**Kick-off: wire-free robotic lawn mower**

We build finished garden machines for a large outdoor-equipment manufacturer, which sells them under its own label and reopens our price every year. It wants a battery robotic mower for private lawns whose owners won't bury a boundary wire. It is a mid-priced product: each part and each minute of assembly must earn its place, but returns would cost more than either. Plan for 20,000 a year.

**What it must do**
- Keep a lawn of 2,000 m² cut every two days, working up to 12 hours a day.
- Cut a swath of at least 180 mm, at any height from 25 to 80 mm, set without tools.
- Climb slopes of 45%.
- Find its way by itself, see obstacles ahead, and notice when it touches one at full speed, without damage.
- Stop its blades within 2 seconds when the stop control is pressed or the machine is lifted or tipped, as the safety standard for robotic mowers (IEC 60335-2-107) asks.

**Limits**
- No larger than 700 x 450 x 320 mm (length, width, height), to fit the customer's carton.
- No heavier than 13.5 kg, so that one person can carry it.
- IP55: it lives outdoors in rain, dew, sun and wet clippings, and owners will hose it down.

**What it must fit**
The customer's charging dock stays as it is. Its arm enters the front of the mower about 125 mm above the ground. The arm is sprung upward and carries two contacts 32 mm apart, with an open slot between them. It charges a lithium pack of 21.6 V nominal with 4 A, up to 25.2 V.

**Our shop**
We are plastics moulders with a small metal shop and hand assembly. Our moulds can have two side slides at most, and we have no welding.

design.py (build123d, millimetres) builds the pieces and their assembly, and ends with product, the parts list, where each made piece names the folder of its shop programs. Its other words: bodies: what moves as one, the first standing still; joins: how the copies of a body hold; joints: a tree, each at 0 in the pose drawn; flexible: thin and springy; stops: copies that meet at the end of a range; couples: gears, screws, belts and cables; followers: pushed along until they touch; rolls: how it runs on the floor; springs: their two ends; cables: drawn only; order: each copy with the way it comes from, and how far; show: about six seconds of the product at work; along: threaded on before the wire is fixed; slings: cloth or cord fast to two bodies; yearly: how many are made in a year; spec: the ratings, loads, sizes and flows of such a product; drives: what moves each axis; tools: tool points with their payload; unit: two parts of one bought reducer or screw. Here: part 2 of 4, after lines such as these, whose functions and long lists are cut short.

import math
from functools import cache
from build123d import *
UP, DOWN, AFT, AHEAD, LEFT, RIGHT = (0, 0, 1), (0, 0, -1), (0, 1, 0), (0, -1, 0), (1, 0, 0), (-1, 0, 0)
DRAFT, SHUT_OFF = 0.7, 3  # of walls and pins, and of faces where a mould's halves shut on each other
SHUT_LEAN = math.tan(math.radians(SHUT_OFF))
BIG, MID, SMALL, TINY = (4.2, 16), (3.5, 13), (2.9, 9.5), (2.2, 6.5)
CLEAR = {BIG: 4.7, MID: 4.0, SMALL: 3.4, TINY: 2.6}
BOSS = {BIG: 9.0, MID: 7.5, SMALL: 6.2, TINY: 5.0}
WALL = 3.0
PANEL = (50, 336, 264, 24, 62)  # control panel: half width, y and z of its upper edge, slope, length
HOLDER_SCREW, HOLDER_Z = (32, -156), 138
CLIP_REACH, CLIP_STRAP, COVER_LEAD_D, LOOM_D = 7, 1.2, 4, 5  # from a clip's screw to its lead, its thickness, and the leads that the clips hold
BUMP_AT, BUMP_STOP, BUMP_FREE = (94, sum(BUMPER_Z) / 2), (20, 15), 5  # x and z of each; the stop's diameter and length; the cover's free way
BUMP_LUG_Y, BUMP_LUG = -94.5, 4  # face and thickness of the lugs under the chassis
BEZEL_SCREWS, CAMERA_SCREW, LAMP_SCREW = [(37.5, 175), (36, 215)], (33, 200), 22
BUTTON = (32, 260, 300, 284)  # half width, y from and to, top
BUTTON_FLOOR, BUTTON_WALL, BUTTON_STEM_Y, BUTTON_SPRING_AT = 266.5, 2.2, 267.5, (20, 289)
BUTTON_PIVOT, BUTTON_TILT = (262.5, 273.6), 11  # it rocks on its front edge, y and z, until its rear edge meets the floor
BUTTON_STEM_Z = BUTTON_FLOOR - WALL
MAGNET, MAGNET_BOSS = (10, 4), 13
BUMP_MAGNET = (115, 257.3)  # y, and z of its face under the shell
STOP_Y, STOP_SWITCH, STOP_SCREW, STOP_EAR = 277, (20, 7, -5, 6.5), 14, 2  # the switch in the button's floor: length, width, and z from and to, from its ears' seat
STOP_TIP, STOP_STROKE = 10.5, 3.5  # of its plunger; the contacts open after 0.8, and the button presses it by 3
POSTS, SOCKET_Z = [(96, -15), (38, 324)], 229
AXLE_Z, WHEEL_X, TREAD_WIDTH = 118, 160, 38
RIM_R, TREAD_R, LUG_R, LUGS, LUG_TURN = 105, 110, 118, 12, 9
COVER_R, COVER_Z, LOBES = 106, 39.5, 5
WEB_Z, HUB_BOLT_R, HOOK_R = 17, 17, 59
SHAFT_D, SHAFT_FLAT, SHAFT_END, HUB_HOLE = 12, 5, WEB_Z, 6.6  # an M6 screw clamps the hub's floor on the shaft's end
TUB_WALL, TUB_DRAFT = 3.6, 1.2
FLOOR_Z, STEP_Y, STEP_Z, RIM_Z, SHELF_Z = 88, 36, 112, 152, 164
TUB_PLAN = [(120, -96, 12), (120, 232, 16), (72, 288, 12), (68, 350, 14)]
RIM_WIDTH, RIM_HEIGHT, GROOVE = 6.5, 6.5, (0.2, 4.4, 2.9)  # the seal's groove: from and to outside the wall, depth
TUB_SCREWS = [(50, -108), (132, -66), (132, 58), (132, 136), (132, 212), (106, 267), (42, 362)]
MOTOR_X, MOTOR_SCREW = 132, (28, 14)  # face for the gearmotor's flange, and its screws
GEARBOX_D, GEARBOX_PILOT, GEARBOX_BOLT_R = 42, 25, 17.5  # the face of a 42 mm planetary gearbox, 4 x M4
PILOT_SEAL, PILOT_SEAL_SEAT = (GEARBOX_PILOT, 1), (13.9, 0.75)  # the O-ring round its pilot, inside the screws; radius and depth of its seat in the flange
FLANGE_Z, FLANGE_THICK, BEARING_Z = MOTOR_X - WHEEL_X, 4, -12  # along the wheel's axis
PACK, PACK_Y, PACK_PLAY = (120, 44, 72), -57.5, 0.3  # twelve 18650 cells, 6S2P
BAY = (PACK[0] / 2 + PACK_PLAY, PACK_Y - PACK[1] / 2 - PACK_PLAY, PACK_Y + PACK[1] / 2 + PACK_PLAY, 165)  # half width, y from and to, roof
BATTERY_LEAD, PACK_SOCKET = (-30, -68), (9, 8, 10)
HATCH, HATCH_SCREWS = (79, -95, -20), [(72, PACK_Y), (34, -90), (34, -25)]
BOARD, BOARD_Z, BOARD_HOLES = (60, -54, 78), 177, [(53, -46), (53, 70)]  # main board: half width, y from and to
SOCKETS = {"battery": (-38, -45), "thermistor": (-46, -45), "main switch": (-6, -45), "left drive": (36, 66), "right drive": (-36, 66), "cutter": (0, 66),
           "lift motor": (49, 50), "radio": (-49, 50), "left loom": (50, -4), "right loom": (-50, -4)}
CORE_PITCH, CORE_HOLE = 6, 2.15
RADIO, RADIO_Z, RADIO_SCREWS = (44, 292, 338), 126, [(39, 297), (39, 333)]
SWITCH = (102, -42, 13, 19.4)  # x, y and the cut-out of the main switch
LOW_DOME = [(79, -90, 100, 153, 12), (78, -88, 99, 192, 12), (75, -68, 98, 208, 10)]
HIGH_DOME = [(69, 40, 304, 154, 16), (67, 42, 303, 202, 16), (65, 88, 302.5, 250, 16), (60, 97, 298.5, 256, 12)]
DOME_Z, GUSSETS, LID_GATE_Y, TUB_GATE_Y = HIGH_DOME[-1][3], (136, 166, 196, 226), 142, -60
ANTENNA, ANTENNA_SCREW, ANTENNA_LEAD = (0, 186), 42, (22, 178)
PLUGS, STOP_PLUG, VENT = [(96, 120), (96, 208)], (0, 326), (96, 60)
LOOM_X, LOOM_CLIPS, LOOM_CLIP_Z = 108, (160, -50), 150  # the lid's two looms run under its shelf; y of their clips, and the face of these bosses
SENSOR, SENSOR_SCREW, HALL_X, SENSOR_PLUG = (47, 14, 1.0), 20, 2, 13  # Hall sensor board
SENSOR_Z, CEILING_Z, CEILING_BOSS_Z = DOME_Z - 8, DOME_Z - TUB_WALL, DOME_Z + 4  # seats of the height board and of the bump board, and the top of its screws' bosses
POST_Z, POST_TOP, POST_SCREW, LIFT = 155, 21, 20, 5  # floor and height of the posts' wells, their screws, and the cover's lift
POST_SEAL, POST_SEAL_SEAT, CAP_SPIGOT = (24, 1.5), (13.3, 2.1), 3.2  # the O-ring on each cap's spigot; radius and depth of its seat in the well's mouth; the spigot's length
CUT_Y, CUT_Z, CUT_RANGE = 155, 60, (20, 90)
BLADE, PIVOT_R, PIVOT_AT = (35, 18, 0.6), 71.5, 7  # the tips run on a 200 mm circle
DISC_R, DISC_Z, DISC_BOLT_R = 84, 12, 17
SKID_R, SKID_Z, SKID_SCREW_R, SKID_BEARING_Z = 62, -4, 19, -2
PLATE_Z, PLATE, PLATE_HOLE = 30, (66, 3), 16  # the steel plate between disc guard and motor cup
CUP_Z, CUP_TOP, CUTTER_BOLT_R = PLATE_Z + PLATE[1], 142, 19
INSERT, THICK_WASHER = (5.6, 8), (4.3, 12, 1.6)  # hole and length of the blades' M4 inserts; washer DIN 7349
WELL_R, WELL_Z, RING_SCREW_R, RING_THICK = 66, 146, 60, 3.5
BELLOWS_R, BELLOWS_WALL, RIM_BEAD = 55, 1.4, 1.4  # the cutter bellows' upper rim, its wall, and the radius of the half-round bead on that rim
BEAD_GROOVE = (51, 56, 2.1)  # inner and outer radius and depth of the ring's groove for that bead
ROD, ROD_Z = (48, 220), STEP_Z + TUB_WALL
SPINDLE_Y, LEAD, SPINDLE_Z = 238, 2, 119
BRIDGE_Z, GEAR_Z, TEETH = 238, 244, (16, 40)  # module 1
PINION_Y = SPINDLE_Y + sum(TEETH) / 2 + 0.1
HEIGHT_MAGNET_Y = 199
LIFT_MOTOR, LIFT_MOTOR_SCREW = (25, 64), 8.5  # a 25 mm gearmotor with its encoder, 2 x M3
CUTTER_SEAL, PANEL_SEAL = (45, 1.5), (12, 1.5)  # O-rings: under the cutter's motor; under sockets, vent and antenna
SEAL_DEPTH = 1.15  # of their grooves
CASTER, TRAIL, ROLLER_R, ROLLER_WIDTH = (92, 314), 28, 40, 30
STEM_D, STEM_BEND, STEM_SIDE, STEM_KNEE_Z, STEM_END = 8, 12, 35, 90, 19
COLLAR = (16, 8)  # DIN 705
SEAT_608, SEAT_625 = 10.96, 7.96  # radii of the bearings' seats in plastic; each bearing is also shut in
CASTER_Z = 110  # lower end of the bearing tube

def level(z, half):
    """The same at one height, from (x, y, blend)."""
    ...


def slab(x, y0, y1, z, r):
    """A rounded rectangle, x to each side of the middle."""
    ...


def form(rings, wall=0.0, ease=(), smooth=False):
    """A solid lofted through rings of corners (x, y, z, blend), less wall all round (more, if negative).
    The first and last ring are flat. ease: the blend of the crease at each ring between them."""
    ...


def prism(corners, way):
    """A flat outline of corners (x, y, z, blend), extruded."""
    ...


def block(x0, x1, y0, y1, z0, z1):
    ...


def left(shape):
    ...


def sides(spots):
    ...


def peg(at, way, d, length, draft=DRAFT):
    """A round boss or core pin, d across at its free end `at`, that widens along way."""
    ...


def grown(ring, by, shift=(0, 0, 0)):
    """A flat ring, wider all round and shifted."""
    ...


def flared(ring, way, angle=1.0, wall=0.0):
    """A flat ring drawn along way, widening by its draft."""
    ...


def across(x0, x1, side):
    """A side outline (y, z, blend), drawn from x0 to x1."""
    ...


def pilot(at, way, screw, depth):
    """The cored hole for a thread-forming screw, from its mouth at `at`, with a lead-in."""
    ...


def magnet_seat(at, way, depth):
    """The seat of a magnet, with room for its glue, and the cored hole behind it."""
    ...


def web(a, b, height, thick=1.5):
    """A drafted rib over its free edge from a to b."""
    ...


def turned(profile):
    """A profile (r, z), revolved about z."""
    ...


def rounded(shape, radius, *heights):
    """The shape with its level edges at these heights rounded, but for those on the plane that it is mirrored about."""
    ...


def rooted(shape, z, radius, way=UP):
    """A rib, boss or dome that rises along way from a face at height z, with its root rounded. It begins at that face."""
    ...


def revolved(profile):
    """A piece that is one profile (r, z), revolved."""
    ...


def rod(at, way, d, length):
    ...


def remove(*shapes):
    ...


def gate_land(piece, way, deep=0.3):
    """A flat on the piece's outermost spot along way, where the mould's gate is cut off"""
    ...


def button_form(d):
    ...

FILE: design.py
def make_stop_button():
    under, tip = BUTTON[3] - BUTTON_WALL, BUTTON_STEM_Z + STOP_TIP
    with BuildPart() as button:
        add(button_form(0))
        remove(button_form(BUTTON_WALL), block(-50, 50, 240, 320, 250, BUTTON_PIVOT[1]))
        # a stem whose screw and washer hold its edge on the ledges, crossed webs that press the switch, and the springs' pegs
        add([peg((0, BUTTON_STEM_Y, BUTTON_STEM_Z), UP, BOSS[SMALL], under + 1 - BUTTON_STEM_Z), *[web((-u, STOP_Y - v, tip), (u, STOP_Y + v, tip), under + 1 - tip, 1.2) for u, v in ((3, 0), (0, 3))],
             *[peg((*at, under - 3), UP, 5, 4) for at in sides([BUTTON_SPRING_AT])]])
        remove(pilot((0, BUTTON_STEM_Y, BUTTON_STEM_Z), UP, SMALL, 18), *[peg((*at, under), DOWN, 2.6, 4) for at in sides([BUTTON_SPRING_AT])])
    return button.part


def film(thick, shrink=0.0):
    with BuildPart() as sheet:
        with BuildSketch():
            with Locations((0, PANEL[4] / 2)):
                RectangleRounded(2 * PANEL[0] - shrink, PANEL[4] - shrink, 9)
        extrude(amount=thick)
    return sheet.part


def make_panel_film():
    return film(0.5)

# ---------------------------------------------------------------- drive wheels; each piece lies about z, which points outward from the tread's inner edge

def star_outline(tip, half_tip, valley, half_root, z, r):
    lobe = [(valley, -half_root, r[1]), (tip, -half_tip, r[0]), (tip, half_tip, r[0]), (valley, half_root, r[1])]
    return [(*Vector(x, y, z).rotate(Axis.Z, 360 / LOBES * k), blend_) for k in range(LOBES) for x, y, blend_ in lobe]


def star_outer(z):
    return star_outline(100, 19.5, 65, 26, z, (15, 5))


def star_inner(z):
    return star_outline(91, 14, 47.5, 15.5, z, (10, 1))


def around(shape, count, start=0.0):
    return [Rot(0, 0, start + 360 / count * k) * shape for k in range(count)]


def cover_form(d):
    z = COVER_Z
    body = turned([(0, z - 14 - d), (COVER_R - d + 0.2, z - 14 - d), (COVER_R - d, z - 1.5 - d * 0.6), (COVER_R - 3 - d * 0.3, z - d), (0, z - d)])
    dish = turned([(0, z - 3 - d), (33 + d * 0.4, z - 3 - d), (41 + d * 0.4, z + 5 - d), (0, z + 5 - d)])
    spoke = flared([(20, -10.5, z - 2.9, 0), (86, -10.5, z - 2.9, 8), (86, 10.5, z - 2.9, 8), (20, 10.5, z - 2.9, 0)], (0, 0, 6), 35, -d)
    pocket = flared([(55, -9.5, z - 8, 7), (87, -10.5, z - 3.2, 7), (87, 10.5, z - 3.2, 7), (55, 9.5, z - 8, 7)], (0, 0, 11), 14, -d)
    notch = flared([(76, -9, z - 6, 3), (101, -25, z + 0.4, 0), (101, 25, z + 0.4, 0), (76, 9, z - 6, 3)], (0, 0, 9), 28, -d)
    return body.cut(dish, spoke, *around(pocket, LOBES)[1:], *around(notch, LOBES, 180 / LOBES))


def hook_windows():
    """The star hides them, and the stub of its gate lies in one."""
    return around(flared([(HOOK_R + r, y, WEB_Z - 0.1, 0) for r, y in ((0.95, -4.2), (3.4, -4.2), (3.4, 4.2), (0.95, 4.2))], (0, 0, COVER_Z - WEB_Z + 1), SHUT_OFF), LOBES, 180 / LOBES)


def make_wheel_cover():
    z = COVER_Z
    cut_at = lambda h, r: [(HOOK_R + x, s * (3.7 + (h - WEB_Z) / 70), h, 0) for x, s in ((-1 - (h - WEB_Z) * SHUT_LEAN, -1), (r, -1), (r, 1), (-1 - (h - WEB_Z) * SHUT_LEAN, 1))]
    hook = form([cut_at(WEB_Z - 5, 0.4), cut_at(WEB_Z - 0.9, 1.75), cut_at(z - 1.5, 1.9)])
    chevrons = [prism([(r + dr, y, z - 7, 0) for dr, y in [(0, -w), (9, -w - 6), (10.5, -w - 4), (3, -w + 1), (3, w - 1), (10.5, w + 4), (9, w + 6), (0, w)]], (0, 0, 8)) for r, w in ((81, 8), (89, 4))]
    with BuildPart() as cover:
        add(cover_form(0))
        remove(cover_form(2.6), turned([(99, 0), (120, 0), (120, TREAD_WIDTH - 3), (99, TREAD_WIDTH - 3)]))
        remove(prism(grown(star_outer(z - 1), 0.25), (0, 0, 3)).cut(prism(grown(star_inner(z - 2), -0.25), (0, 0, 5))))
        ribs = [c & flared([(70, -30, z - 8.5, 0), (101, -30, z - 0.56, 0), (101, 30, z - 0.56, 0), (70, 30, z - 8.5, 0)], (0, 0, 1.8)) & block(0, 99, -40, 40, 0, z - 0.1) for c in chevrons]
        add([rib for one in ribs for rib in around(one, LOBES, 180 / LOBES)])
        add(around(hook, LOBES, 180 / LOBES))
        remove(*hook_windows())
    return cover.part


def make_wheel_star():
    with BuildPart() as star:
        add(flared(star_outer(COVER_Z - 1), (0, 0, 2.2), -3))
        remove(flared(star_inner(COVER_Z - 2), (0, 0, 4), 1))
    return star.part


@cache
def make_wheel_rim():
    top = TREAD_WIDTH - 3
    rib = lambda z0, z1, r0: flared([(r0, -1.1, z0, 0), (RIM_R - 2, -1.1, z0, 0), (RIM_R - 2, 1.1, z0, 0), (r0, 1.1, z0, 0)], (0, 0, z1 - z0), -DRAFT)
    with BuildPart() as rim:
        with BuildSketch(Plane.XZ) as section:
            Polygon((8.1, WEB_Z), (26, WEB_Z), (26.3, 3), (28.7, 3), (29, WEB_Z), (RIM_R - 4.2, WEB_Z), (RIM_R - 3.8, 0), (RIM_R - 0.3, 0), (RIM_R, WEB_Z + 2),
                    (RIM_R - 0.3, top), (RIM_R - 3.8, top), (RIM_R - 4.2, WEB_Z + 4), (8.1, WEB_Z + 4), align=None)
            fillet(section.vertices().filter_by_position(Axis.Y, WEB_Z, WEB_Z + 4).filter_by_position(Axis.X, 20, RIM_R - 1), 1.5)
        revolve(axis=Axis.Z)
        add(around(rib(WEB_Z + 1, 3, 27.5), 2 * LOBES, 90 / LOBES))
        remove(*around(block(HOOK_R - 2.6, HOOK_R + 1.05, -4.3, 4.3, WEB_Z - 1, WEB_Z + 5), LOBES, 180 / LOBES))
        remove(*around(rod((HUB_BOLT_R, 0, WEB_Z - 1), UP, 5.5, 6), 3))
    return rim.part


def lug(z0, z1):
    """One lug, from the tread's edge at z0 to its middle at z1."""
    way = math.copysign(1, z1 - z0)
    ring = lambda r, half, edge, drop: [(r - drop, 0.5 - half, edge, 0), (r - drop, half - 0.5, edge, 0), (r, half, z1, 0), (r, -half, z1, 0)]
    return form([ring(TREAD_R - 1.5, 6.2, z0 + way * 0.3, 0), ring(LUG_R - 0.05, 3.5, z0 + way * 1.5, 0.25)])


def make_tread():
    top, mid = TREAD_WIDTH - 3, WEB_Z + 2
    with BuildPart() as tread:
        with BuildSketch(Plane.XZ):
            Polygon((RIM_R - 0.3, 0), (TREAD_R - 1.5, 0), (TREAD_R - 0.5, 1), (TREAD_R, mid), (TREAD_R - 0.5, TREAD_WIDTH - 1), (TREAD_R - 1.3, TREAD_WIDTH), (COVER_R + 0.6, TREAD_WIDTH),
                    (COVER_R + 0.4, top), (RIM_R - 0.3, top), (RIM_R, mid), align=None)
        revolve(axis=Axis.Z)
        add(around(lug(TREAD_WIDTH, mid), LUGS) + around(lug(0, mid), LUGS, 180 / LUGS))
    return tread.part


def d_bar(d, flat, z0, z1):
    """A round bar along z with one flat, that far from the axis."""
    return rod((0, 0, z0), UP, d, z1 - z0).cut(block(flat, d, -d, d, z0 - 1, z1 + 1))


WHEEL_HUB = [(10, -2), (10, WEB_Z - 6), (23, WEB_Z - 6), (23, WEB_Z), (8, WEB_Z), (8, WEB_Z + 4)]  # (r, z)


def bore_of(d, flat, end=70):
    """The room for a shaft with one flat."""
    return d_bar(d + 0.06, flat + 0.03, -40, end)


def pressed_hub(profile, *bores):
    with BuildPart() as hub:
        with BuildSketch(Plane.XZ):
            Polygon((0, profile[0][1]), *profile, (0, profile[-1][1]), align=None)
        revolve(axis=Axis.Z)
        remove(*bores)
    return hub.part


def wheel_hub_blank():
    return pressed_hub(WHEEL_HUB, bore_of(SHAFT_D, SHAFT_FLAT, SHAFT_END), rod((0, 0, 0), UP, HUB_HOLE, 30))


def make_wheel_hub():
    with BuildPart() as hub:
        add(wheel_hub_blank())
        with Locations((0, 0, WEB_Z)), PolarLocations(HUB_BOLT_R, 3):
            Hole(2.5)  # M5
    return hub.part


def flange_spots():
    return [(s * MOTOR_SCREW[0], t * MOTOR_SCREW[1]) for s in (1, -1) for t in (1, -1)]


# Bored from the gearbox's side: the O-ring's seat, the pilot, a relief, the seats of a 6801 bearing and of a 12 x 19 x 5 lip seal, and the seal's lead-in; (r, z).
# The seal goes in last, from outside, so that a tube backs the bearing's inner ring while a screw in the shaft's end draws the shaft in
SEAT_R, SEAT_Z, PILOT_R = PILOT_SEAL_SEAT[0], FLANGE_Z + PILOT_SEAL_SEAT[1], GEARBOX_PILOT / 2 + 0.02
FLANGE_BORE = [(SEAT_R + 0.1, FLANGE_Z), (SEAT_R, FLANGE_Z + 0.1), (SEAT_R, SEAT_Z), (PILOT_R + 0.2, SEAT_Z), (PILOT_R, SEAT_Z + 0.2), (PILOT_R, FLANGE_Z + 2.3), (10.8, FLANGE_Z + 2.3), (10.8, BEARING_Z - 5.6),
               (10.495, BEARING_Z - 5), (10.495, BEARING_Z), (9.49, BEARING_Z), (9.49, BEARING_Z + 6.1), (10.3, BEARING_Z + 7.5)]


def flange_body(stock=0.0):
    """The die-cast flange without its bore; stock lies on the face that is turned."""
    top, end = FLANGE_Z + FLANGE_THICK, FLANGE_BORE[-1][1]
    x, y = MOTOR_SCREW
    with BuildPart() as flange:
        add(flared(level(FLANGE_Z - stock, [(0, -33, 14), (x + 7, -y - 4, 7), (x + 7, y + 4, 7), (0, 33, 14)]), (0, 0, FLANGE_THICK + stock), -1.5))
        add(turned([(0, top - 1), (13.6, top - 1), (13.1, end - 0.6), (12.5, end), (0, end)]))
        fillet(flange.edges().filter_by(GeomType.CIRCLE).filter_by_position(Axis.Z, top, top), 0.6)
        remove(*[peg((x, y, top + 1), DOWN, CLEAR[BIG] - 0.2, 7, 2) for x, y in flange_spots()], *around(peg((GEARBOX_BOLT_R, 0, top + 1), DOWN, 4.3, 7, 2), 4, 45))
    return flange.part


def make_motor_flange():
    with BuildPart() as flange:
        add(flange_body())
        remove(turned([(0, FLANGE_Z), *FLANGE_BORE, (0, FLANGE_BORE[-1][1])]))
    return flange.part


# ---------------------------------------------------------------- casters

ROLLER_RIM, ROLLER_WALL, ROLLER_HOLES = ROLLER_R - 5, 2.6, (3, 25, 9)  # the holes in its face: number, circle's radius, diameter


def stem_corners():
    """The bent stem's middle line: down from the bearings, to the side, back and down, and across as the axle."""
    return [(0, 0, RIM_Z + 5), (0, 0, STEM_KNEE_Z), (STEM_SIDE, 0, STEM_KNEE_Z), (STEM_SIDE, TRAIL, ROLLER_R), (-STEM_END, TRAIL, ROLLER_R)]


def make_caster_stem():
    with BuildPart() as stem:
        with BuildLine() as path:
            FilletPolyline(*stem_corners(), radius=STEM_BEND)
        with BuildSketch(Plane(stem_corners()[0])):
            Circle(STEM_D / 2)
        sweep(path=path.line)
    return stem.part


def roller_face(d):
    """Its outer face bulges round a sunken hub; (r, z), or d under it."""
    w = ROLLER_WIDTH / 2
    return [(13.8, w - d), (16 + d / 3, w - d), (18.5 + d / 3, w + 2 - d), (24, w + 1.8 - d), (ROLLER_RIM - 0.2 - d * 1.1, w + d * 0.18 - d)]


def roller_room(d):
    """All that lies d under that face, between hub and rim."""
    face = roller_face(d)
    return turned([(12.5, -1), (12.5, face[0][1]), *face, (face[-1][0] + 1, 0), (face[-1][0], -1)])


@cache
def make_roller():
    w, (count, r, d) = ROLLER_WIDTH / 2, ROLLER_HOLES
    seat = [(9.6, w - 7), (SEAT_608, w - 7), (SEAT_608, w - 2), (11.3, w)]
    with BuildPart() as roller:
        with BuildSketch(Plane.XZ) as section:
            Polygon((9.4, 0), *seat, *roller_face(0)[1:], (ROLLER_RIM, 0), (ROLLER_RIM - 0.2, -w), (ROLLER_RIM - ROLLER_WALL, -w), *reversed(roller_face(ROLLER_WALL)), (13.4, -w), *[(r, -z) for r, z in reversed(seat)], align=None)
            fillet([section.vertices().sort_by_distance(roller_face(ROLLER_WALL)[k])[0] for k in (0, -1)], ROLLER_WALL / 2)
        revolve(axis=Axis.Z)
        add(around(rib((12.5, 0), (ROLLER_RIM - 1.5, 0), w - 0.5, 2 - w), 2 * count, 90 / count))
        remove(*around(peg((r, 0, w - 2), UP, d, 5), count))
    return roller.part


def make_roller_tyre():
    w = ROLLER_WIDTH / 2
    with BuildPart() as tyre:
        with BuildSketch(Plane.XZ):
            with BuildLine():
                Polyline((ROLLER_R - 3, -w), (ROLLER_RIM - 0.2, -w), (ROLLER_RIM, 0), (ROLLER_RIM - 0.2, w), (ROLLER_R - 3, w))
                ThreePointArc((ROLLER_R - 3, w), (ROLLER_R, 0), (ROLLER_R - 3, -w))
            make_face()
        revolve(axis=Axis.Z)
    return tyre.part

# ---------------------------------------------------------------- sealed chassis

def tub_ring(z, by=0.0):
    return grown(level(z, TUB_PLAN), by)


def tub_form(d):
    """The left half of the lower chassis, solid, less the pockets in its underside; the corners that lie inside its walls are rounded."""
    lean = math.tan(math.radians(TUB_DRAFT))
    body = form([tub_ring(FLOOR_Z, (FLOOR_Z - RIM_Z) * lean), tub_ring(RIM_Z + 40 + 2 * d, 40 * lean)], d)
    if not d:
        body = rooted(body, RIM_Z - RIM_HEIGHT, TUB_WALL / 2, DOWN).fuse(body)
    step = prism(grown([(-140, y, z, r) for y, z, r in [(STEP_Y - 8, FLOOR_Z - 24, 0), (STEP_Y + 8, STEP_Z, 4), (380, STEP_Z, 0), (380, FLOOR_Z - 24, 0)]], d), (280, 0, 0))
    x, y0, y1, z = BAY
    towers = peg((*BOARD_HOLES[1], BOARD_Z - 13 + d), DOWN, 6 + 2 * d, 60, 1.5)
    half = left(body).cut(step, flared(slab(x, y0, y1, z, 4), (0, 0, -95), 1, -d), peg((0, CUT_Y, WELL_Z - TUB_WALL + d), DOWN, 2 * (WELL_R + d), 45, 1.5), towers)
    return rounded(half, TUB_WALL / 2, *((FLOOR_Z + d, STEP_Z + d) if d else (z, WELL_Z - TUB_WALL)))


def ears(z, way, length):
    return [peg((x, y, z), way, 13, length) for x, y in TUB_SCREWS]


def ring_spots():
    return [(RING_SCREW_R * math.cos(a), CUT_Y + RING_SCREW_R * math.sin(a)) for a in (math.radians(30 + 60 * k) for k in range(6))]


def motor_bore():
    """The gearbox passes through it; the step takes an O-ring of 2 mm."""
    r = GEARBOX_D / 2
    return Plane((MOTOR_X, 0, AXLE_Z), z_dir=RIGHT) * turned([(0, -1), (r + 2, -1), (r + 2, 0), (r + 1.6, 0.5), (r + 1.6, 2.8), (r + 0.35, 2.8), (r + 0.2, 18), (0, 18)])


def caster_bore():
    """Seats for two 608 bearings."""
    top = RIM_Z - CASTER_Z
    return Pos(*CASTER, CASTER_Z) * turned([(0, -1), (11.4, -1), (11.4, 0), (SEAT_608, 2), (SEAT_608, 7), (9.6, 7), (9.9, top - 7), (SEAT_608, top - 7), (SEAT_608, top - 2), (11.4, top), (11.4, top + 1), (0, top + 1)])


def rib(a, b, z0, z1, thick=2.0):
    """A rib from a to b in plan, with its root at z0."""
    side = (Vector(*b) - Vector(*a)).normalized().cross(Vector(UP)) * thick / 2
    return flared([(*(Vector(*p, z0) + side * s), 0) for p, s in ((a, 1), (b, 1), (b, -1), (a, -1))], (0, 0, z1 - z0), -0.55)


def bump_lug():
    """It hangs under the floor between two gussets; the bump stop's screw lies in a slot that is open below, so that the mould needs no slide."""
    (x, z), half, back, top = BUMP_AT, BUMP_STOP[0] / 2 + 3, BUMP_LUG_Y + BUMP_LUG, FLOOR_Z + 1
    foot = z - half + 2
    lug = prism([(x + s * wide, BUMP_LUG_Y, h, 0) for s, wide, h in ((-1, half + 0.4, top), (-1, half, foot), (1, half, foot), (1, half + 0.4, top))], (0, BUMP_LUG, 0))
    slot = prism([(x + s * wide, BUMP_LUG_Y, h, 0) for s, wide, h in ((-1, 3.3, z), (-1, 3.5, foot), (1, 3.5, foot), (1, 3.3, z))], (0, BUMP_LUG, 0))
    gussets = [form([[(x + s * (half - 1.6) + t * thick, y, h, 0) for t, y in ((-1, back - 1), (1, back - 1), (1, end), (-1, end))] for thick, end, h in ((1.4, back + 26, top), (1.1, back + 2, foot))]) for s in (1, -1)]
    return lug.cut(slot, rod((x, BUMP_LUG_Y, z), AFT, 6.6, BUMP_LUG)).fuse(*gussets)


def make_lower_chassis():
    floor, deck_z = FLOOR_Z + TUB_WALL, STEP_Z + TUB_WALL
    cx, cy = CASTER
    motor_spots = [(y, AXLE_Z + z) for y, z in flange_spots()]
    round_well = [(x, y) for x, y in ring_spots() if x > -1]
    bosses = [*[peg((x, y, FLOOR_Z + 13.5), DOWN, BOSS[MID], 12) for x, y in HATCH_SCREWS], *[peg((x, y, BOARD_Z), DOWN, BOSS[SMALL], 11) for x, y in BOARD_HOLES],
              *[peg((x, y, RADIO_Z), DOWN, BOSS[SMALL], 12) for x, y in RADIO_SCREWS], peg((*ROD, CUT_RANGE[0] + BUSH_Z), DOWN, 15, 14), peg((0, SPINDLE_Y, SPINDLE_Z + 5.2), DOWN, 21, 10)]
    ribs = [*[rib((0, y), (118, y), floor - 1, floor + 14) for y in (-26, 26)], *[rib((70 - abs(y - CUT_Y) / 3.5, y), (118, y), deck_z - 1, deck_z + 22) for y in (108, 184)],
            rib((0, 258), (96, 258), deck_z - 1, deck_z + 14), rib((0, 284), (73, 284), deck_z - 1, deck_z + 8), rib((22, 56), (118, 56), deck_z - 1, deck_z + 16),
            rib((58, 220), (118, 220), deck_z - 1, deck_z + 18), rib((ROD[0], 203), (ROD[0], 258), deck_z - 1, deck_z + 11.5, 2.6), rib((63, PACK_Y), (119, PACK_Y), floor - 1, floor + 38), rib((84, -94), (84, -26), floor - 1, floor + 24),
            rib((24, 218), (24, 284), deck_z - 1, deck_z + 10), rib((82, 56), (82, 258), deck_z - 1, deck_z + 12)]
    with BuildPart() as tub:
        add(tub_form(0))
        remove(prism(tub_ring(RIM_Z, 9), (0, 0, 50)).cut(prism(tub_ring(RIM_Z - 1, -5), (0, 0, 60))))
        # rim with its screw bosses; caster bracket: a plate, the bearing tube and two webs; seats of the gearmotor and the bump stop
        add([left(flared(tub_ring(RIM_Z, RIM_WIDTH), (0, 0, -RIM_HEIGHT), -1)).cut(prism(tub_ring(RIM_Z - 10, -2), (0, 0, 20))),
             *ears(RIM_Z - 3, UP, 3), *[peg((x, y, RIM_Z - 14), UP, BOSS[BIG], 12) for x, y in TUB_SCREWS]])
        add([prism([(x, y, RIM_Z - 3, r) for x, y, r in [(72, 292, 0), (87, 274, 0), (cx + 16, cy - 12, 8), (cx + 16, cy + 12, 8), (71, 342, 0)]], (0, 0, 3)),
             peg((cx, cy, CASTER_Z), UP, 27.4, RIM_Z - CASTER_Z - 1, 0.55), rib((68, cy), (cx - 11, cy), RIM_Z - 2, STEP_Z + 2, 2.8), rib((84, 271), (cx - 2, cy - 11), RIM_Z - 2, STEP_Z + 8, 2.8),
             peg((MOTOR_X, 0, AXLE_Z), RIGHT, GEARBOX_D + 8, 14.5), *[peg((MOTOR_X, y, z), RIGHT, BOSS[BIG], 14.5) for y, z in motor_spots], bump_lug()])
        remove(tub_form(TUB_WALL).cut(*bosses, *ribs))
        add([peg((x, y, WELL_Z - 9), UP, BOSS[SMALL], 7) if x > 1 else left(peg((x, y, WELL_Z - 9), UP, BOSS[SMALL], 7)) for x, y in round_well])
        remove(flared(tub_ring(RIM_Z - GROOVE[2], GROOVE[1]), (0, 0, 5)).cut(flared(tub_ring(RIM_Z - 5, GROOVE[0]), (0, 0, 8), -1)))
        remove(motor_bore(), caster_bore(), peg((0, CUT_Y, WELL_Z - 5), UP, 102, 6),
               *[pilot((MOTOR_X, y, z), RIGHT, BIG, 13) for y, z in motor_spots], *[pilot((x, y, RIM_Z), DOWN, BIG, 15) for x, y in TUB_SCREWS],
               *[pilot((x, y, FLOOR_Z), UP, MID, 11) for x, y in HATCH_SCREWS], *[pilot((x, y, BOARD_Z), DOWN, SMALL, 9) for x, y in BOARD_HOLES],
               *[pilot((x, y, RADIO_Z), DOWN, SMALL, 10) for x, y in RADIO_SCREWS], *[pilot((x, y, WELL_Z), DOWN, SMALL, 7) for x, y in round_well],
               Pos(*ROD, ROD_Z) * turned([(0, 0), (3.97, 0), (3.97, 11.6), (4.5, 12.6), (0, 12.6)]),
               Pos(0, SPINDLE_Y, SPINDLE_Z) * turned([(0, -3.5), (6.9, -3.5), (7, 0), (SEAT_625, 0), (SEAT_625, 4.6), (8.5, 5.5), (0, 5.5)]))
        mirror(about=Plane.YZ)
        add(peg((0, TUB_GATE_Y, BOARD_Z), DOWN, 6, BOARD_Z - BAY[3] - 1))  # the gate's stub on the battery's bay, cut level with the bosses
        x, y, w, l = SWITCH
        remove(block(x - w / 2, x + w / 2, y - l / 2, y + l / 2, FLOOR_Z - 1, floor + 1), rod((*BATTERY_LEAD, BAY[3] - 1), UP, 16, 6))
    return tub.part


LID_IN = -TUB_WALL - 0.4  # the lid's wall stands inside the tub's, and locates it


def lid_form(d):
    """The left half of the upper chassis, solid; the corners that lie inside its walls are rounded."""
    base = form([tub_ring(RIM_Z - 14 - 2 * d, LID_IN + 0.1), tub_ring(SHELF_Z, LID_IN - 0.3)], d)
    domes = [form([slab(*r) for r in dome], d) for dome in (LOW_DOME, HIGH_DOME)]
    if d:
        parts = [rounded(part, TUB_WALL / 2, part.bounding_box().max.Z) for part in (base, *domes)]
    else:
        over_shelf = flared(tub_ring(SHELF_Z, LID_IN - 0.3), (0, 0, TUB_WALL), -1)
        parts = [base, rooted(base, RIM_Z + 3, TUB_WALL / 2), *domes, *[rooted(dome, SHELF_Z, TUB_WALL / 2) & over_shelf for dome in domes]]
    return left(parts[0]).fuse(*map(left, parts[1:]))


def post_screws():
    """The front posts' screws lie lengthwise, and the rear ones' across."""
    (x0, y0), (x1, y1) = POSTS
    return [(x0, y0 + s * POST_SCREW) for s in (1, -1)] + [(x1 + s * POST_SCREW, y1) for s in (1, -1)]


def make_upper_chassis():
    top, under = POST_Z + POST_TOP, POST_Z - TUB_WALL
    height_board, bump_board = (SENSOR_SCREW, HEIGHT_MAGNET_Y, SENSOR_Z), (SENSOR_SCREW, BUMP_MAGNET[0], CEILING_Z)
    clips = [(LOOM_X - CLIP_REACH, y, LOOM_CLIP_Z) for y in LOOM_CLIPS]
    # a socket with a lead-in takes the head of each guide rod's screw: the rods are held at both ends, and can't leave their seats
    keeper = Pos(*ROD, BRIDGE_Z) * turned([(4.6, 3.4), (6, 3.4), (6.15, 16), (2.4, 16), (2.5, 7.4), (3.75, 7.4), (3.8, 4.2)])
    r, deep = POST_SEAL_SEAT
    seal_seat = turned([(0, -deep), (r - 0.02, -deep), (r + 0.02, -0.5), (r + 0.3, 0), (r + 0.3, 1), (0, 1)])
    with BuildPart() as lid:
        add(lid_form(0))
        add([left(flared(tub_ring(RIM_Z, RIM_WIDTH), (0, 0, 3), -1)), *ears(RIM_Z + 3, DOWN, 3)])
        add([form([[(x, y + s * half, z, 0) for x, s in ((60, -1), (tip, -1), (tip, 1), (60, 1))] for tip, half, z in ((84, 1.4, SHELF_Z - 1), (66.5, 0.8, SHELF_Z + 56))]) for y in GUSSETS])
        add(peg((*bump_board[:2], CEILING_BOSS_Z), DOWN, BOSS[TINY], 6))
        remove(lid_form(TUB_WALL).cut(peg(height_board, UP, BOSS[TINY], 7), keeper, peg((ANTENNA_SCREW, ANTENNA[1], DOME_Z - 10), UP, BOSS[SMALL], 8), *[peg(at, UP, BOSS[SMALL], 12) for at in clips]),
               block(-1, 150, -150, 400, 100, RIM_Z - 3))
        wells = [Pos(x, y, 0) * turned([(0, under), (14.9, under), (15.1, SHELF_Z - 1.5), (14.9, top), (0, top)]) for x, y in POSTS]
        add(wells + [rooted(well, SHELF_Z, TUB_WALL / 2) for well in wells])
        add([Pos(x, y, 0) * turned([(0, under - 0.2), (2.6, under - 0.2), (3.3, SHELF_Z - 1.5), (3.1, top), (0, top)]) for x, y in post_screws()])
        remove(*[peg((x, y, POST_Z), UP, 24.2, 25) for x, y in POSTS], *[Pos(x, y, top) * seal_seat for x, y in POSTS], *[rod((x, y, RIM_Z - 1), UP, CLEAR[BIG], 5) for x, y in TUB_SCREWS],
               *[pilot((x, y, top), DOWN, SMALL, 11) for x, y in post_screws()], *[pilot((x, y, under - 0.2), UP, TINY, 10.5) for x, y in post_screws()],
               *[pilot(at, UP, TINY, 6.1) for at in (height_board, bump_board)], *[pilot(at, UP, SMALL, 10.4) for at in clips], pilot((ANTENNA_SCREW, ANTENNA[1], DOME_Z), DOWN, SMALL, 8),
               *[rod((x, y, SHELF_Z - 5), UP, 12.4, 6) for x, y in PLUGS])
        mirror(about=Plane.YZ)
        add(peg((0, LID_GATE_Y, CEILING_BOSS_Z), DOWN, 5, 6))  # the gate's stub, cut level with the bosses
        remove(*[rod((*at, SHELF_Z - 5), UP, 12.4, 6) for at in (VENT, STOP_PLUG)], rod((*ANTENNA_LEAD, DOME_Z - 5), UP, 8, 6))
    return lid.part


def make_chassis_seal():
    """A bought sponge cord, 4 x 4: the lid squeezes it by 28%, with 35 N at each screw."""
    middle = (GROOVE[0] + GROOVE[1]) / 2
    with BuildPart() as seal:
        add(prism(tub_ring(RIM_Z - GROOVE[2], middle + 2), (0, 0, 4)))
        remove(prism(tub_ring(RIM_Z - 5, middle - 2), (0, 0, 8)))
    return seal.part


SEAL_GAP = 2  # between hatch and floor, for a gasket of closed-cell sponge, 3 thick


def make_battery_hatch():
    x, y0, y1 = HATCH
    face = FLOOR_Z - SEAL_GAP
    with BuildPart() as hatch:
        add(flared(slab(x, y0, y1, face, 9), (0, 0, -3), -5))
        add([peg((x, y, FLOOR_Z), DOWN, 7, SEAL_GAP + 0.5) for x, y in sides(HATCH_SCREWS)])
        cradle = slab(BAY[0] + 0.6, BAY[1] - 0.6, BAY[2] + 0.6, face - 1, 4)
        add(flared(cradle, (0, 0, FLOOR_Z + 3 - face + 1), -1).cut(flared(grown(cradle, -2.2, (0, 0, 1)), (0, 0, 8))))
        add([rib((x, BAY[1]), (x, BAY[2]), face - 1, FLOOR_Z + 3) for x in (-36, 0, 36)])
        remove(*[rod((x, y, face - 4), UP, CLEAR[MID], 7) for x, y in sides(HATCH_SCREWS)])
    return hatch.part


def make_hatch_seal():
    with BuildPart() as seal:
        with BuildSketch():
            RectangleRounded(2 * BAY[0] + 12, BAY[2] - BAY[1] + 12, 8)
            RectangleRounded(2 * BAY[0] + 3, BAY[2] - BAY[1] + 3, 4, mode=Mode.SUBTRACT)
        extrude(amount=3)
    return seal.part


def make_battery_pad():
    with BuildPart() as pad:
        with BuildSketch():
            RectangleRounded(60, 36, 4)
        extrude(amount=3)
    return pad.part

def bare_board(length, width, thick, holes, d, r=2):
    with BuildPart() as board:
        with BuildSketch():
            RectangleRounded(length, width, r)
            with Locations(*holes):
                Circle(d / 2, mode=Mode.SUBTRACT)
        extrude(amount=thick)
    return board.part


BOARD_Y = (BOARD[1] + BOARD[2]) / 2
LAMP_BOARD = (51, 9, 1.0)


def make_main_board():
    with BuildPart() as board:
        add(bare_board(2 * BOARD[0], BOARD[2] - BOARD[1], 1.6, [(x, y - BOARD_Y) for x, y in sides(BOARD_HOLES)], 3.2, 5))
        with Locations(*[(x, y - BOARD_Y) for x, y in (SOCKETS["battery"], SOCKETS["main switch"])]), GridLocations(CORE_PITCH, 0, 2, 1):
            Hole(CORE_HOLE / 2)
    return board.part


def make_sensor_board():
    return bare_board(*SENSOR, sides([(SENSOR_SCREW, 0)]), 2.4)


def make_lamp_board():
    return bare_board(*LAMP_BOARD, sides([(LAMP_SCREW, 0)]), 2.4)


# ---------------------------------------------------------------- cutter and its lift; most pieces lie about the cutter's axis, the bridge in the mower's frame, and rod, gears and blade about their own axes

ROD_AT, NUT_AT, NUT_SCREW = (ROD[0], ROD[1] - CUT_Y), SPINDLE_Y - CUT_Y, 8
BUSH_Z, MAGNET_TOP = CUP_TOP - 34, CUP_TOP + 10
CUP_CORNER, RIB_ROOT, FLOOR_CORNER = 1.5, 0.8, 1  # radii where cup and guides meet the plate, where ribs do, and beside the motor's face
BUSH = (8.15, 10.08, 8)  # an 8 x 10 x 8 polymer bush as delivered: its seat of 10 closes its bore to a running fit
BUSH_SEAT, ROD_SLOT, SLOT_Z = 5, (9.6, 8.2), (BUSH_Z + CUP_TOP) / 2  # the left rod leads, in two pressed bushes; the right one runs in a slot, which takes up 0.8 of error in their distance


def make_motor_cup():
    x, y = ROD_AT
    under, magnet, seal = CUP_TOP - 3, HEIGHT_MAGNET_Y - CUT_Y, CUTTER_SEAL[0] / 2
    # two beams lead from the cup to each guide, as deep as the bellows' ring below and the bridge above allow
    beams = [((s * u0, v0), (s * u1, v1)) for s in (1, -1) for u0, v0, u1, v1 in ((33, -4, x - 1, y - 7), (19, 26, x - 4.5, y - 6))]
    crest = across(-60, 60, [(v, CUP_TOP + h, 0) for v, h in ((-6, -2), (-4, 0.5), (16, 10), (y - 20, 10), (y - 11, 5), (y, 5), (y, -2))])
    with BuildPart() as cup:
        add(flared(level(CUP_TOP, [(36, -36, 22), (40, 12, 10), (x + 11, y - 5, 6), (x + 8, y + 11, 6), (12, NUT_AT + 13, 6)]), (0, 0, -3), -1))
        add(rooted(turned([(0, CUP_Z), (25, CUP_Z), (25.4, CUP_Z + 1.1), (32.6, CUP_Z + 1.1), (33.9, under + 1), (0, under + 1)]), under, CUP_CORNER, DOWN))
        add([rooted(peg((s * x, y, BUSH_Z), UP, 16, under - BUSH_Z + 1, 0.55), under, CUP_CORNER, DOWN) for s in (1, -1)])
        add([rooted(rib(a, b, under + 1, under - 8.5, 2.8), under, RIB_ROOT, DOWN) for a, b in beams])
        add([rooted(rib(a, b, CUP_TOP - 1, MAGNET_TOP + 1, 2.8), CUP_TOP, RIB_ROOT) & crest for a, b in beams])
        add([rooted(rib(a, b, under + 1, under - 6, 2.6), under, RIB_ROOT, DOWN) for s in (1, -1) for a, b in (((s * 9, 31), (s * 14, NUT_AT + 6)), ((s * 13, NUT_AT - 14), (s * (x - 5), y + 1)))])
        add(rooted(peg((0, magnet, MAGNET_TOP), DOWN, MAGNET_BOSS, 11), CUP_TOP, RIB_ROOT))
        remove(rounded(turned([(0, CUP_Z + 4), (29.6, CUP_Z + 4), (30.9, CUP_TOP + 1), (31.1, MAGNET_TOP + 2), (0, MAGNET_TOP + 2)]), FLOOR_CORNER, CUP_Z + 4), rod((0, 0, CUP_Z - 1), UP, 25.2, 6),
               *around(rod((CUTTER_BOLT_R, 0, CUP_Z - 1), UP, 4.5, 6), 4, 45), *around(rod((CUTTER_BOLT_R, 0, CUP_Z - 1), UP, 5, 2.3), 4),
               rod((0, NUT_AT, under - 1), UP, 9, 5), rod((0, RING_SCREW_R, under - 1), UP, 9, 5), *[rod((s * NUT_SCREW, NUT_AT, under - 1), UP, 3.4, 5) for s in (1, -1)],
               magnet_seat((0, magnet, MAGNET_TOP), DOWN, 10), Pos(0, 0, CUP_Z + 4) * turned([(seal - 0.1, -SEAL_DEPTH), (seal + 2, -SEAL_DEPTH), (seal + 2.05, 1), (seal - 0.15, 1)]),
               Pos(x, y, BUSH_Z) * turned([(0, 0), (5.4, 0), (BUSH_SEAT, 0.6), (BUSH_SEAT, 8), (4.4, 8), (4.58, 26), (BUSH_SEAT, 26), (BUSH_SEAT, 33.4), (5.4, 34), (0, 34)]))
        with BuildSketch(Plane.XY.offset(SLOT_Z)):
            with Locations((-x, y)):
                SlotOverall(*ROD_SLOT)
        extrude(amount=CUP_TOP - SLOT_Z + 0.5, both=True, taper=-0.55, mode=Mode.SUBTRACT)
    return cup.part


def motor_plate_blank():
    with BuildPart() as plate:
        with BuildSketch(Plane.XY.offset(PLATE_Z)):
            Circle(PLATE[0] / 2)
            Circle(PLATE_HOLE / 2, mode=Mode.SUBTRACT)
            with PolarLocations(CUTTER_BOLT_R, 4, 45):
                Circle(2.25, mode=Mode.SUBTRACT)
        extrude(amount=PLATE[1])
    return plate.part


def make_motor_plate():
    """The motor's own screws draw it on the cup's floor and the bellows' lip, at 4 MPa; the disc guard is screwed to it, and comes off without opening a seal."""
    with BuildPart() as plate:
        add(motor_plate_blank())
        with Locations((0, 0, CUP_Z)), PolarLocations(CUTTER_BOLT_R, 4):
            Hole(2)  # M4
    return plate.part


GUARD_R, GUARD_Z, GUARD_TEETH = 108, 15, 36


def guard_section(d):
    """The disc guard's upper and outer face, or d under it; (r, z)."""
    return [(0, PLATE_Z - d), (38 - d / 5, PLATE_Z - d), (64 - d / 5, GUARD_Z + 3 - d), (GUARD_R - 5 - d / 2, GUARD_Z + 3 - d), (GUARD_R - 0.5 - d, GUARD_Z - 1 - d / 2), (GUARD_R - d, -5)]


def tooth_gaps(length=8):
    return around(prism([(GUARD_R - 6, y, z, 0) for y, z in ((-6.5, -6), (6.5, -6), (3.5, 5), (-3.5, 5))], (length, 0, 0)), GUARD_TEETH, 180 / GUARD_TEETH)


def make_disc_guard():
    """It moves with the cutter and combs the grass with its teeth; the heads of the motor's screws clock it."""
    with BuildPart() as guard:
        add(turned([*guard_section(0), *reversed(guard_section(3))]))
        remove(rod((0, 0, PLATE_Z - 4), UP, PLATE_HOLE, 5), *[hole for d, start in ((4.5, 0), (7.6, 45)) for hole in around(rod((CUTTER_BOLT_R, 0, PLATE_Z - 4), UP, d, 5), 4, start)],
               *tooth_gaps())
    return guard.part


def folds(z0, z1, r0, r1, count):
    """The middle line (r, z) of a bellows."""
    return [((r0, r1)[k % 2], z0 + (z1 - z0) * k / (2 * count)) for k in range(2 * count + 1)]


def bellows(line, thick):
    """A wall about a middle line (r, z), revolved."""
    points = [Vector(*p) for p in line]
    normals = [(b - a).normalized().cross(Vector(UP)) for a, b in zip(points, points[1:])]
    mitres = [(m + n) / (1 + m.dot(n)) * thick / 2 for m, n in zip(normals[:1] + normals, normals + normals[-1:])]
    return revolved([tuple(p)[:2] for p in [p + m for p, m in zip(points, mitres)] + [p - m for p, m in zip(points, mitres)][::-1]])


def cutter_bellows_line():
    low, high = (z + BELLOWS_WALL / 2 for z in (CUT_Z + CUP_Z, WELL_Z))
    return [(26, low), (36, low), *folds(low + 3, WELL_Z - 2, 36.5, 48, 4), (38, high), (BELLOWS_R, high)]


def make_cutter_bellows():
    """The bead on its upper rim lies in the ring's groove, and stays squeezed where the ring bows between its screws."""
    with BuildPart() as boot:
        add(bellows(cutter_bellows_line(), BELLOWS_WALL))
        with BuildSketch(Plane.XZ):
            with BuildLine():
                crown = CenterArc((BELLOWS_R - RIM_BEAD, WELL_Z + BELLOWS_WALL), RIM_BEAD, 0, 180)
                Line(crown @ 1, crown @ 0)
            make_face()
        revolve(axis=Axis.Z)
    return boot.part


def make_bellows_ring():
    z, (inner, outer, deep) = WELL_Z, BEAD_GROOVE
    with BuildPart() as ring:
        add(turned([(42, z + BELLOWS_WALL), (inner - 0.1, z + BELLOWS_WALL), (inner, z + deep), (outer, z + deep), (outer + 0.2, z), (65, z), (64.9, z + RING_THICK), (42.1, z + RING_THICK)]))
        remove(*[rod((x, y - CUT_Y, z - 1), UP, CLEAR[SMALL], 6) for x, y in ring_spots()])
        gate_land(ring.part, LEFT)
    return ring.part


ROD_D, ROD_LENGTH, ROD_CHAMFER, ROD_TAP = 8, BRIDGE_Z - ROD_Z, 0.6, 12


def make_guide_rod():
    with BuildPart() as guide:
        Cylinder(ROD_D / 2, ROD_LENGTH, align=(Align.CENTER, Align.CENTER, Align.MIN))
        chamfer(guide.edges().filter_by(GeomType.CIRCLE), ROD_CHAMFER)
        remove(Pos(0, 0, ROD_LENGTH) * turned([(0, 1), (2, 1), (2, -ROD_TAP), (1.65, -ROD_TAP), (1.65, -ROD_TAP - 2), (0, -ROD_TAP - 3)]))  # M4
    return guide.part


BRIDGE_SLOT = 1.2  # the left rod places the bridge; the right one's socket and screw hole are this much longer, for the error in the rods' distance


def make_lift_bridge():
    x, y = ROD
    z = BRIDGE_Z
    with BuildPart() as bridge:
        add(flared(level(z, [(x + 8, y - 9.5, 6), (x + 8, y + 10, 6), (15, PINION_Y + 14, 10)]), (0, 0, 3), -1))
        add([Pos(0, SPINDLE_Y, z) * turned([(0, -2), (10.4, -2), (10.5, 1), (10.4, 5), (0, 5)]), *[peg((s * x, y, z - 6), UP, 12 + BRIDGE_SLOT * (s < 0), 7) for s in (1, -1)]])
        add([rib((s * 22, y - 8), (s * (x + 2), y - 8), z + 2, z + 9) for s in (1, -1)] + [rib((s * (x + 4), y + 8.5), (s * 17, PINION_Y + 6), z + 2, z + 9) for s in (1, -1)])
        remove(Pos(0, SPINDLE_Y, z) * turned([(0, -3), (SEAT_625, -3), (SEAT_625, 3), (7, 3), (7, 6), (0, 6)]), rod((0, PINION_Y, z - 1), UP, 7.2, 5),
               *[rod((s * LIFT_MOTOR_SCREW, PINION_Y, z - 1), UP, 3.4, 5) for s in (1, -1)],
               Pos(x, y, z) * turned([(0, -7), (4.2, -7), (4.05, 0), (2.25, 0), (2.25, 4), (0, 4)]))
        for width, depth, taper in ((ROD_D + 0.1, -7, -1.2), (4.5, 4, 0)):
            with BuildSketch(Plane.XY.offset(z)):
                with Locations((-x, y)):
                    SlotCenterToCenter(BRIDGE_SLOT, width)
            extrude(amount=depth, taper=taper, mode=Mode.SUBTRACT)
    return bridge.part


def gear_teeth(teeth, width):
    """Involute teeth of module 1 and 20 degrees, with 0.12 of backlash."""
    pitch, base, angle = teeth / 2, teeth / 2 * math.cos(math.radians(20)), math.radians(20)
    half = lambda r: (math.pi / 2 - 0.06) / teeth + math.tan(angle) - angle - (math.tan(a := math.acos(min(base / r, 1))) - a)
    spot = lambda r, a: Vector(r * math.cos(a), r * math.sin(a))
    low = max(base, pitch - 1.05)
    radii, edges = [low + (pitch + 1 - low) * k / 4 for k in range(5)], []
    for k in range(teeth):
        middle, step = 2 * math.pi * k / teeth, 2 * math.pi / teeth
        up, down = ([spot(r, middle + s * half(r)) for r in radii[::-s]] for s in (-1, 1))
        roots = [spot(pitch - 1.25, middle + a) for a in (-half(low), half(low), step - half(low))]
        edges += [Edge.make_line(roots[0], up[0]), Edge.make_spline(up), Edge.make_line(up[-1], down[0]), Edge.make_spline(down), Edge.make_line(down[-1], roots[1]), Edge.make_line(*roots[1:])]
    return Solid.extrude(Face(Wire(edges)), (0, 0, width))


def make_lift_pinion():
    with BuildPart() as pinion:
        add(gear_teeth(TEETH[0], 4))
        add(peg((0, 0, 7), DOWN, 8.4, 3.5))
        remove(d_bar(3.92, 1.46, -1, 8))
    return pinion.part


def make_lift_gear():
    """It is driven by its flat, and the lid, 1.4 above it, keeps it and the pinion on their shafts."""
    with BuildPart() as gear:
        add(gear_teeth(TEETH[1], 4))
        add(peg((0, 0, 7), DOWN, 10, 3.5))
        remove(d_bar(4.92, 1.96, -1, 8), turned([(5.6, 2.5), (16, 2.5), (16.2, 5), (5.4, 5)]))
    return gear.part


HUB_TOP, CUTTER_SHAFT, CUTTER_FLAT = DISC_Z + 9.5, 8, 3.5
DISC_HUB = [(6.2, SKID_BEARING_Z + 7), (6.2, DISC_Z + 3), (22.5, DISC_Z + 3), (22.5, DISC_Z + 8), (8, DISC_Z + 8), (8, HUB_TOP)]  # (r, z)


def disc_hub_blank():
    return pressed_hub(DISC_HUB, bore_of(CUTTER_SHAFT, CUTTER_FLAT))


def make_disc_hub():
    with BuildPart() as hub:
        add(disc_hub_blank())
        with Locations((0, 0, DISC_Z + 8)), PolarLocations(DISC_BOLT_R, 3, 60):
            Hole(2)  # M4
    return hub.part


BLADE_GAP = 1.2  # between the shoulder screw's head and the disc


def make_blade_disc():
    low, high = BLADE_GAP, DISC_Z
    with BuildPart() as disc:
        with BuildSketch(Plane.XZ):
            Polygon((6.3, high), (26, high), (56, low), (DISC_R, low), (DISC_R - 0.2, 10), (DISC_R - 2.8, 10), (DISC_R - 3, low + 3), (56.6, low + 3), (26.6, high + 3), (6.3, high + 3), align=None)
        revolve(axis=Axis.Z)
        add(around(peg((PIVOT_R, 0, 11), DOWN, 12, 8), 3) + around(rib((48, 0), (DISC_R - 2, 0), low + 2.9, 9.5), 6, 30))
        remove(*around(rod((PIVOT_R, 0, 0), UP, INSERT[0], 12), 3), *around(rod((DISC_BOLT_R, 0, high - 1), UP, 4.5, 5), 3, 60))
    return disc.part


BEVEL, BLADE_HOLE = 20, 6.2  # of the cutting edges, in degrees; the blade swings on a 6 mm shoulder


def make_blade():
    length, width, thick = BLADE
    with BuildPart() as blade:
        with BuildSketch():
            with Locations((length / 2 - PIVOT_AT, 0)):
                Rectangle(length, width)
            Circle(BLADE_HOLE / 2, mode=Mode.SUBTRACT)
        extrude(amount=thick)
        run = thick / math.tan(math.radians(BEVEL))
        remove(*[across(-10, length, [(s * width / 2, 0, 0), (s * (width / 2 - 2 * run), 2 * thick, 0), (s * width / 2, 2 * thick, 0)]) for s in (1, -1)])
    return blade.part


def make_skid_holder():
    z, seat = SKID_Z, SKID_BEARING_Z + 7
    with BuildPart() as holder:
        add(turned([(11.4, z), (24, z), (23.95, z + 2.2), (13.7, z + 2.2), (13.5, seat + 2), (9.6, seat + 2), (9.6, seat), (SEAT_608, seat), (SEAT_608, seat - 5)]))
        add(around(peg((SKID_SCREW_R, 0, 5.5), DOWN, BOSS[SMALL], 8), 3))
        remove(*around(pilot((SKID_SCREW_R, 0, z), UP, SMALL, 10), 3))
    return holder.part


def make_skid_plate():
    with BuildPart() as plate:
        with BuildSketch():
            Circle(SKID_R)
            Circle(THICK_WASHER[1] / 2 + 1, mode=Mode.SUBTRACT)
            with PolarLocations(SKID_SCREW_R, 3):
                Circle(CLEAR[SMALL] / 2, mode=Mode.SUBTRACT)
        extrude(amount=1.5)
    return plate.part


# ---------------------------------------------------------------- posts that carry the cover; heights count from the floor of their wells

PLUNGER_TOP, BUFFER_TOP, BALL_Z, CAP_THICK = 37, 52, 61, 2.8
PLUNGER_HEAD, PLUNGER_FLAT = PLUNGER_TOP - 4, 11
CUFF = (17.5, 2, 7)  # bore as moulded, wall and length of the bellows' cuff


def make_plunger():
    """A flat on its flange keeps the gate's stub off the well's wall."""
    stop, seat = POST_TOP - LIFT, MAGNET[1]
    with BuildPart() as plunger:
        with BuildSketch(Plane.XZ):
            Polygon((11.8, 0), (11.75, 2.5), (8.1, 2.5), (7.8, stop), (6.6, stop), (6.32, PLUNGER_TOP), (2.2, PLUNGER_TOP), (2.2, PLUNGER_HEAD), (3.7, PLUNGER_HEAD), (4.2, seat),
                    (5.06, seat), (5.06, 0.4), (5.4, 0), align=None)
        revolve(axis=Axis.Z)
        remove(block(PLUNGER_FLAT, 13, -6, 6, -1, 3))
    return plunger.part


def make_post_cap():
    z = POST_TOP
    with BuildPart() as cap:
        with BuildSketch(Plane.XY.offset(z)):
            Circle(15)
            SlotCenterToCenter(2 * POST_SCREW, 9)
            with Locations((POST_SCREW, 0), (-POST_SCREW, 0)):
                Circle(CLEAR[SMALL] / 2, mode=Mode.SUBTRACT)
        extrude(amount=CAP_THICK)
        add([peg((0, 0, z + 9), DOWN, 18.8, 7), turned([(10.9, z + 1), (11, z - CAP_SPIGOT), (12.1, z - CAP_SPIGOT), (12.2, z + 1)])])
        remove(turned([(0, z - 1), (6.9, z - 1), (6.9, z), (6.7, z + 0.4), (6.6, z + 10), (0, z + 10)]))
    return cap.part


def post_bellows_line():
    z = POST_TOP + CAP_THICK
    return [(9.65, z), *folds(z + 6.5, BUFFER_TOP - 2, 9.65, 13.5, 3), (8.8, BUFFER_TOP + 0.5), (3.6, BUFFER_TOP + 0.5)]


def make_post_bellows():
    """Its thick cuff is stretched over the cap's neck, and holds there when the cover is lifted."""
    bore, wall, length = CUFF
    r, z, lead_in = bore / 2, POST_TOP + CAP_THICK, 0.4
    with BuildPart() as boot:
        add(bellows(post_bellows_line(), 1.0))
        with BuildSketch(Plane.XZ) as cuff:
            with Locations((r, z)):
                Rectangle(wall, length, align=Align.MIN)
            chamfer(cuff.vertices().group_by(Axis.X)[0], lead_in)
        revolve(axis=Axis.Z)
    return boot.part


def make_ball_socket():
    top, z = SOCKET_Z - POST_Z, BALL_Z
    arc = [(5 * math.cos(a), z + 5 * math.sin(a)) for a in map(math.radians, (-35, 0, 48))]
    with BuildPart() as socket:
        with BuildSketch(Plane.XZ):
            with BuildLine():
                ThreePointArc(*arc)
                Polyline(arc[2], (3.2, top - 2.5), (1.7, top - 2.5), (1.7, top), (5.6, top), (6, z + 6), (7.6, z + 1), (7.8, z - 5.5), (5.8, z - 5.5), arc[0])
            make_face()
        revolve(axis=Axis.Z)
    return socket.part


POST_SPRING, BUTTON_SPRING = (21, 1.2, POST_TOP - 2.5), (7, 0.6, BUTTON[3] - BUTTON_WALL - BUTTON_FLOOR)  # outside, wire, fitted length


def coil(outer, wire, length):
    return revolved([(outer / 2 - wire, 0), (outer / 2, 0), (outer / 2, length), (outer / 2 - wire, length)])


def make_post_spring():
    return coil(*POST_SPRING)


def make_button_spring():
    return coil(*BUTTON_SPRING)


# ---------------------------------------------------------------- charging contacts, behind the opening in the nose

CONTACT = (16, -156, 10, 0.5)  # x and y of its screw, width, thickness
CONTACT_RUN = [(13, 35), (17, -60), (6, 0)]  # each straight, and the bend that follows it, downward
CONTACT_BEND, CONTACT_ROOT, CONTACT_LEAD = 1.5, 5, (CONTACT[0], -150)
HOLDER_WALL_Y = -122.5  # the wall behind the contacts
# A ramp on each side of a leaf locates it and carries the dock's arm, so that the leaf is never pressed past its spring's range
RAMP_X, RAMP_Y, RAMP_DEPTH = 6.2, (-162, -137), (1.5, 9.6)  # from the leaf's middle; y, and depth under the holder, at both ends of the slope


def make_contact_holder():
    z = HOLDER_Z - WALL
    (toe, heel), (shallow, deep) = RAMP_Y, RAMP_DEPTH
    ramps = [s * CONTACT[0] + t * RAMP_X for s in (1, -1) for t in (1, -1)]
    under_slope = across(-40, 40, [(toe - 1, z - shallow, 0), (toe, z - shallow, 0), (heel, z - deep, 0), (heel, z - deep - 1, 0), (toe - 1, z - deep - 1, 0)])
    with BuildPart() as holder:
        add(flared(slab(38, -163, -120, HOLDER_Z, 5), (0, 0, -WALL), -1))
        walls = [rib((-30, HOLDER_WALL_Y), (30, HOLDER_WALL_Y), z + 1, z - 20, 2.6), rib((0, -160), (0, -123), z + 1, z - 20, 2.6).cut(across(-5, 5, [(-161, z - 2, 0), (-143, z - 21, 0), (-161, z - 21, 0)]))]
        add([rooted(wall, z, WALL / 3, DOWN) for wall in walls])
        add([peg((x, y, z + 12), DOWN, BOSS[SMALL], 10) for x, y in sides([CONTACT[:2]])])
        add([rib((x, toe), (x, HOLDER_WALL_Y), z + 1, z - deep, 1.6).cut(under_slope) for x in ramps])
        remove(*[pilot((x, y, z), UP, SMALL, 13) for x, y in sides([CONTACT[:2]])], *[rod((x, y, z - 1), UP, CLEAR[SMALL], 5) for x, y in sides([HOLDER_SCREW])],
               *[rod((x, y, z - 1), UP, 3, 5) for x, y in sides([CONTACT_LEAD])])
    return holder.part


def make_charging_contact():
    """A leaf along x from its screw, with its upper face at z = 0."""
    _, _, width, thick = CONTACT
    r = CONTACT_BEND + thick / 2
    points, heading, before = [Vector(-CONTACT_ROOT, 0, -thick / 2)], 0, 0
    for length, bend in CONTACT_RUN:
        after = r * math.tan(math.radians(abs(bend) / 2))
        points.append(points[-1] + Vector(before + length + after, 0, 0).rotate(Axis.Y, heading))
        heading, before = heading + bend, after
    with BuildPart() as contact:
        with BuildLine() as path:
            FilletPolyline(*points, radius=r)
        with BuildSketch(Plane(points[0], x_dir=AFT, z_dir=LEFT)):
            Rectangle(width, thick)
        sweep(path=path.line)
        remove(rod((0, 0, -2), UP, CLEAR[SMALL], 3))
    return contact.part


# ---------------------------------------------------------------- bought parts

def sleeve(bore, outside, height):
    return revolved([(bore / 2, 0), (outside / 2, 0), (outside / 2, height), (bore / 2, height)])


def screw(d, length, head, height, crown, side, tip=0.12):
    """Its head stands on z = 0; crown: across the head's top; side: the height of its rim."""
    end = d * (0.1 if tip > 0.5 else 0.39)
    return revolved([(0, -length), (end, -length), (d / 2, tip * d - length), (d / 2, 0), (head / 2, 0), (head / 2, side), (crown / 2, height), (0, height)])


def tapping_screw(d, length):
    return screw(d, length, 1.9 * d, 0.83 * d, 1.24 * d, 0.48 * d, 0.8)


def hexagon(flats, z0, z1):
    return Solid.extrude(Face(Wire.make_polygon([Vector(flats / math.sqrt(3), 0, z0).rotate(Axis.Z, 60 * k) for k in range(6)])), (0, 0, z1 - z0))


def make_blade_screw():
    """M4, with a shoulder that the blade swings on; z = 0 lies under the blade."""
    return revolved([(0, -2.4), (3.6, -2.4), (5, -1.4), (5, 0), (3, 0), (3, BLADE_GAP), (2, BLADE_GAP), (2, BLADE_GAP + 5.5), (1.6, BLADE_GAP + 6), (0, BLADE_GAP + 6)])


def make_insert():
    """Drawn at its hole's size; its knurl, 6.3 across, is melted into the boss"""
    d, length = INSERT
    return revolved([(2, -length), (d / 2, -length), (d / 2, 0), (2, 0)])


def make_push_on_washer():
    return revolved([(4.3, 0), (6, 0), (7.5, 0.6), (7.5, 1), (6, 0.4), (4.5, 0.4), (4, 0.9), (3.88, 0.5)])


def make_collar():
    outside, width = COLLAR
    with BuildPart() as collar:
        add(rod((0, 0, 0), UP, outside, width))
        remove(rod((0, 0, -1), UP, STEM_D + 0.04, width + 2), rod((0, 0, width / 2), LEFT, 4, outside))
    return collar.part


def make_608_outer():
    """The outer ring, with its seals set back from the faces."""
    return revolved([(6.3, 0.4), (9.5, 0.4), (9.5, 0), (11, 0), (11, 7), (9.5, 7), (9.5, 6.6), (6.3, 6.6)])


def seal_groove():
    return sleeve(PANEL_SEAL[0], PANEL_SEAL[0] + 4.2, SEAL_DEPTH)
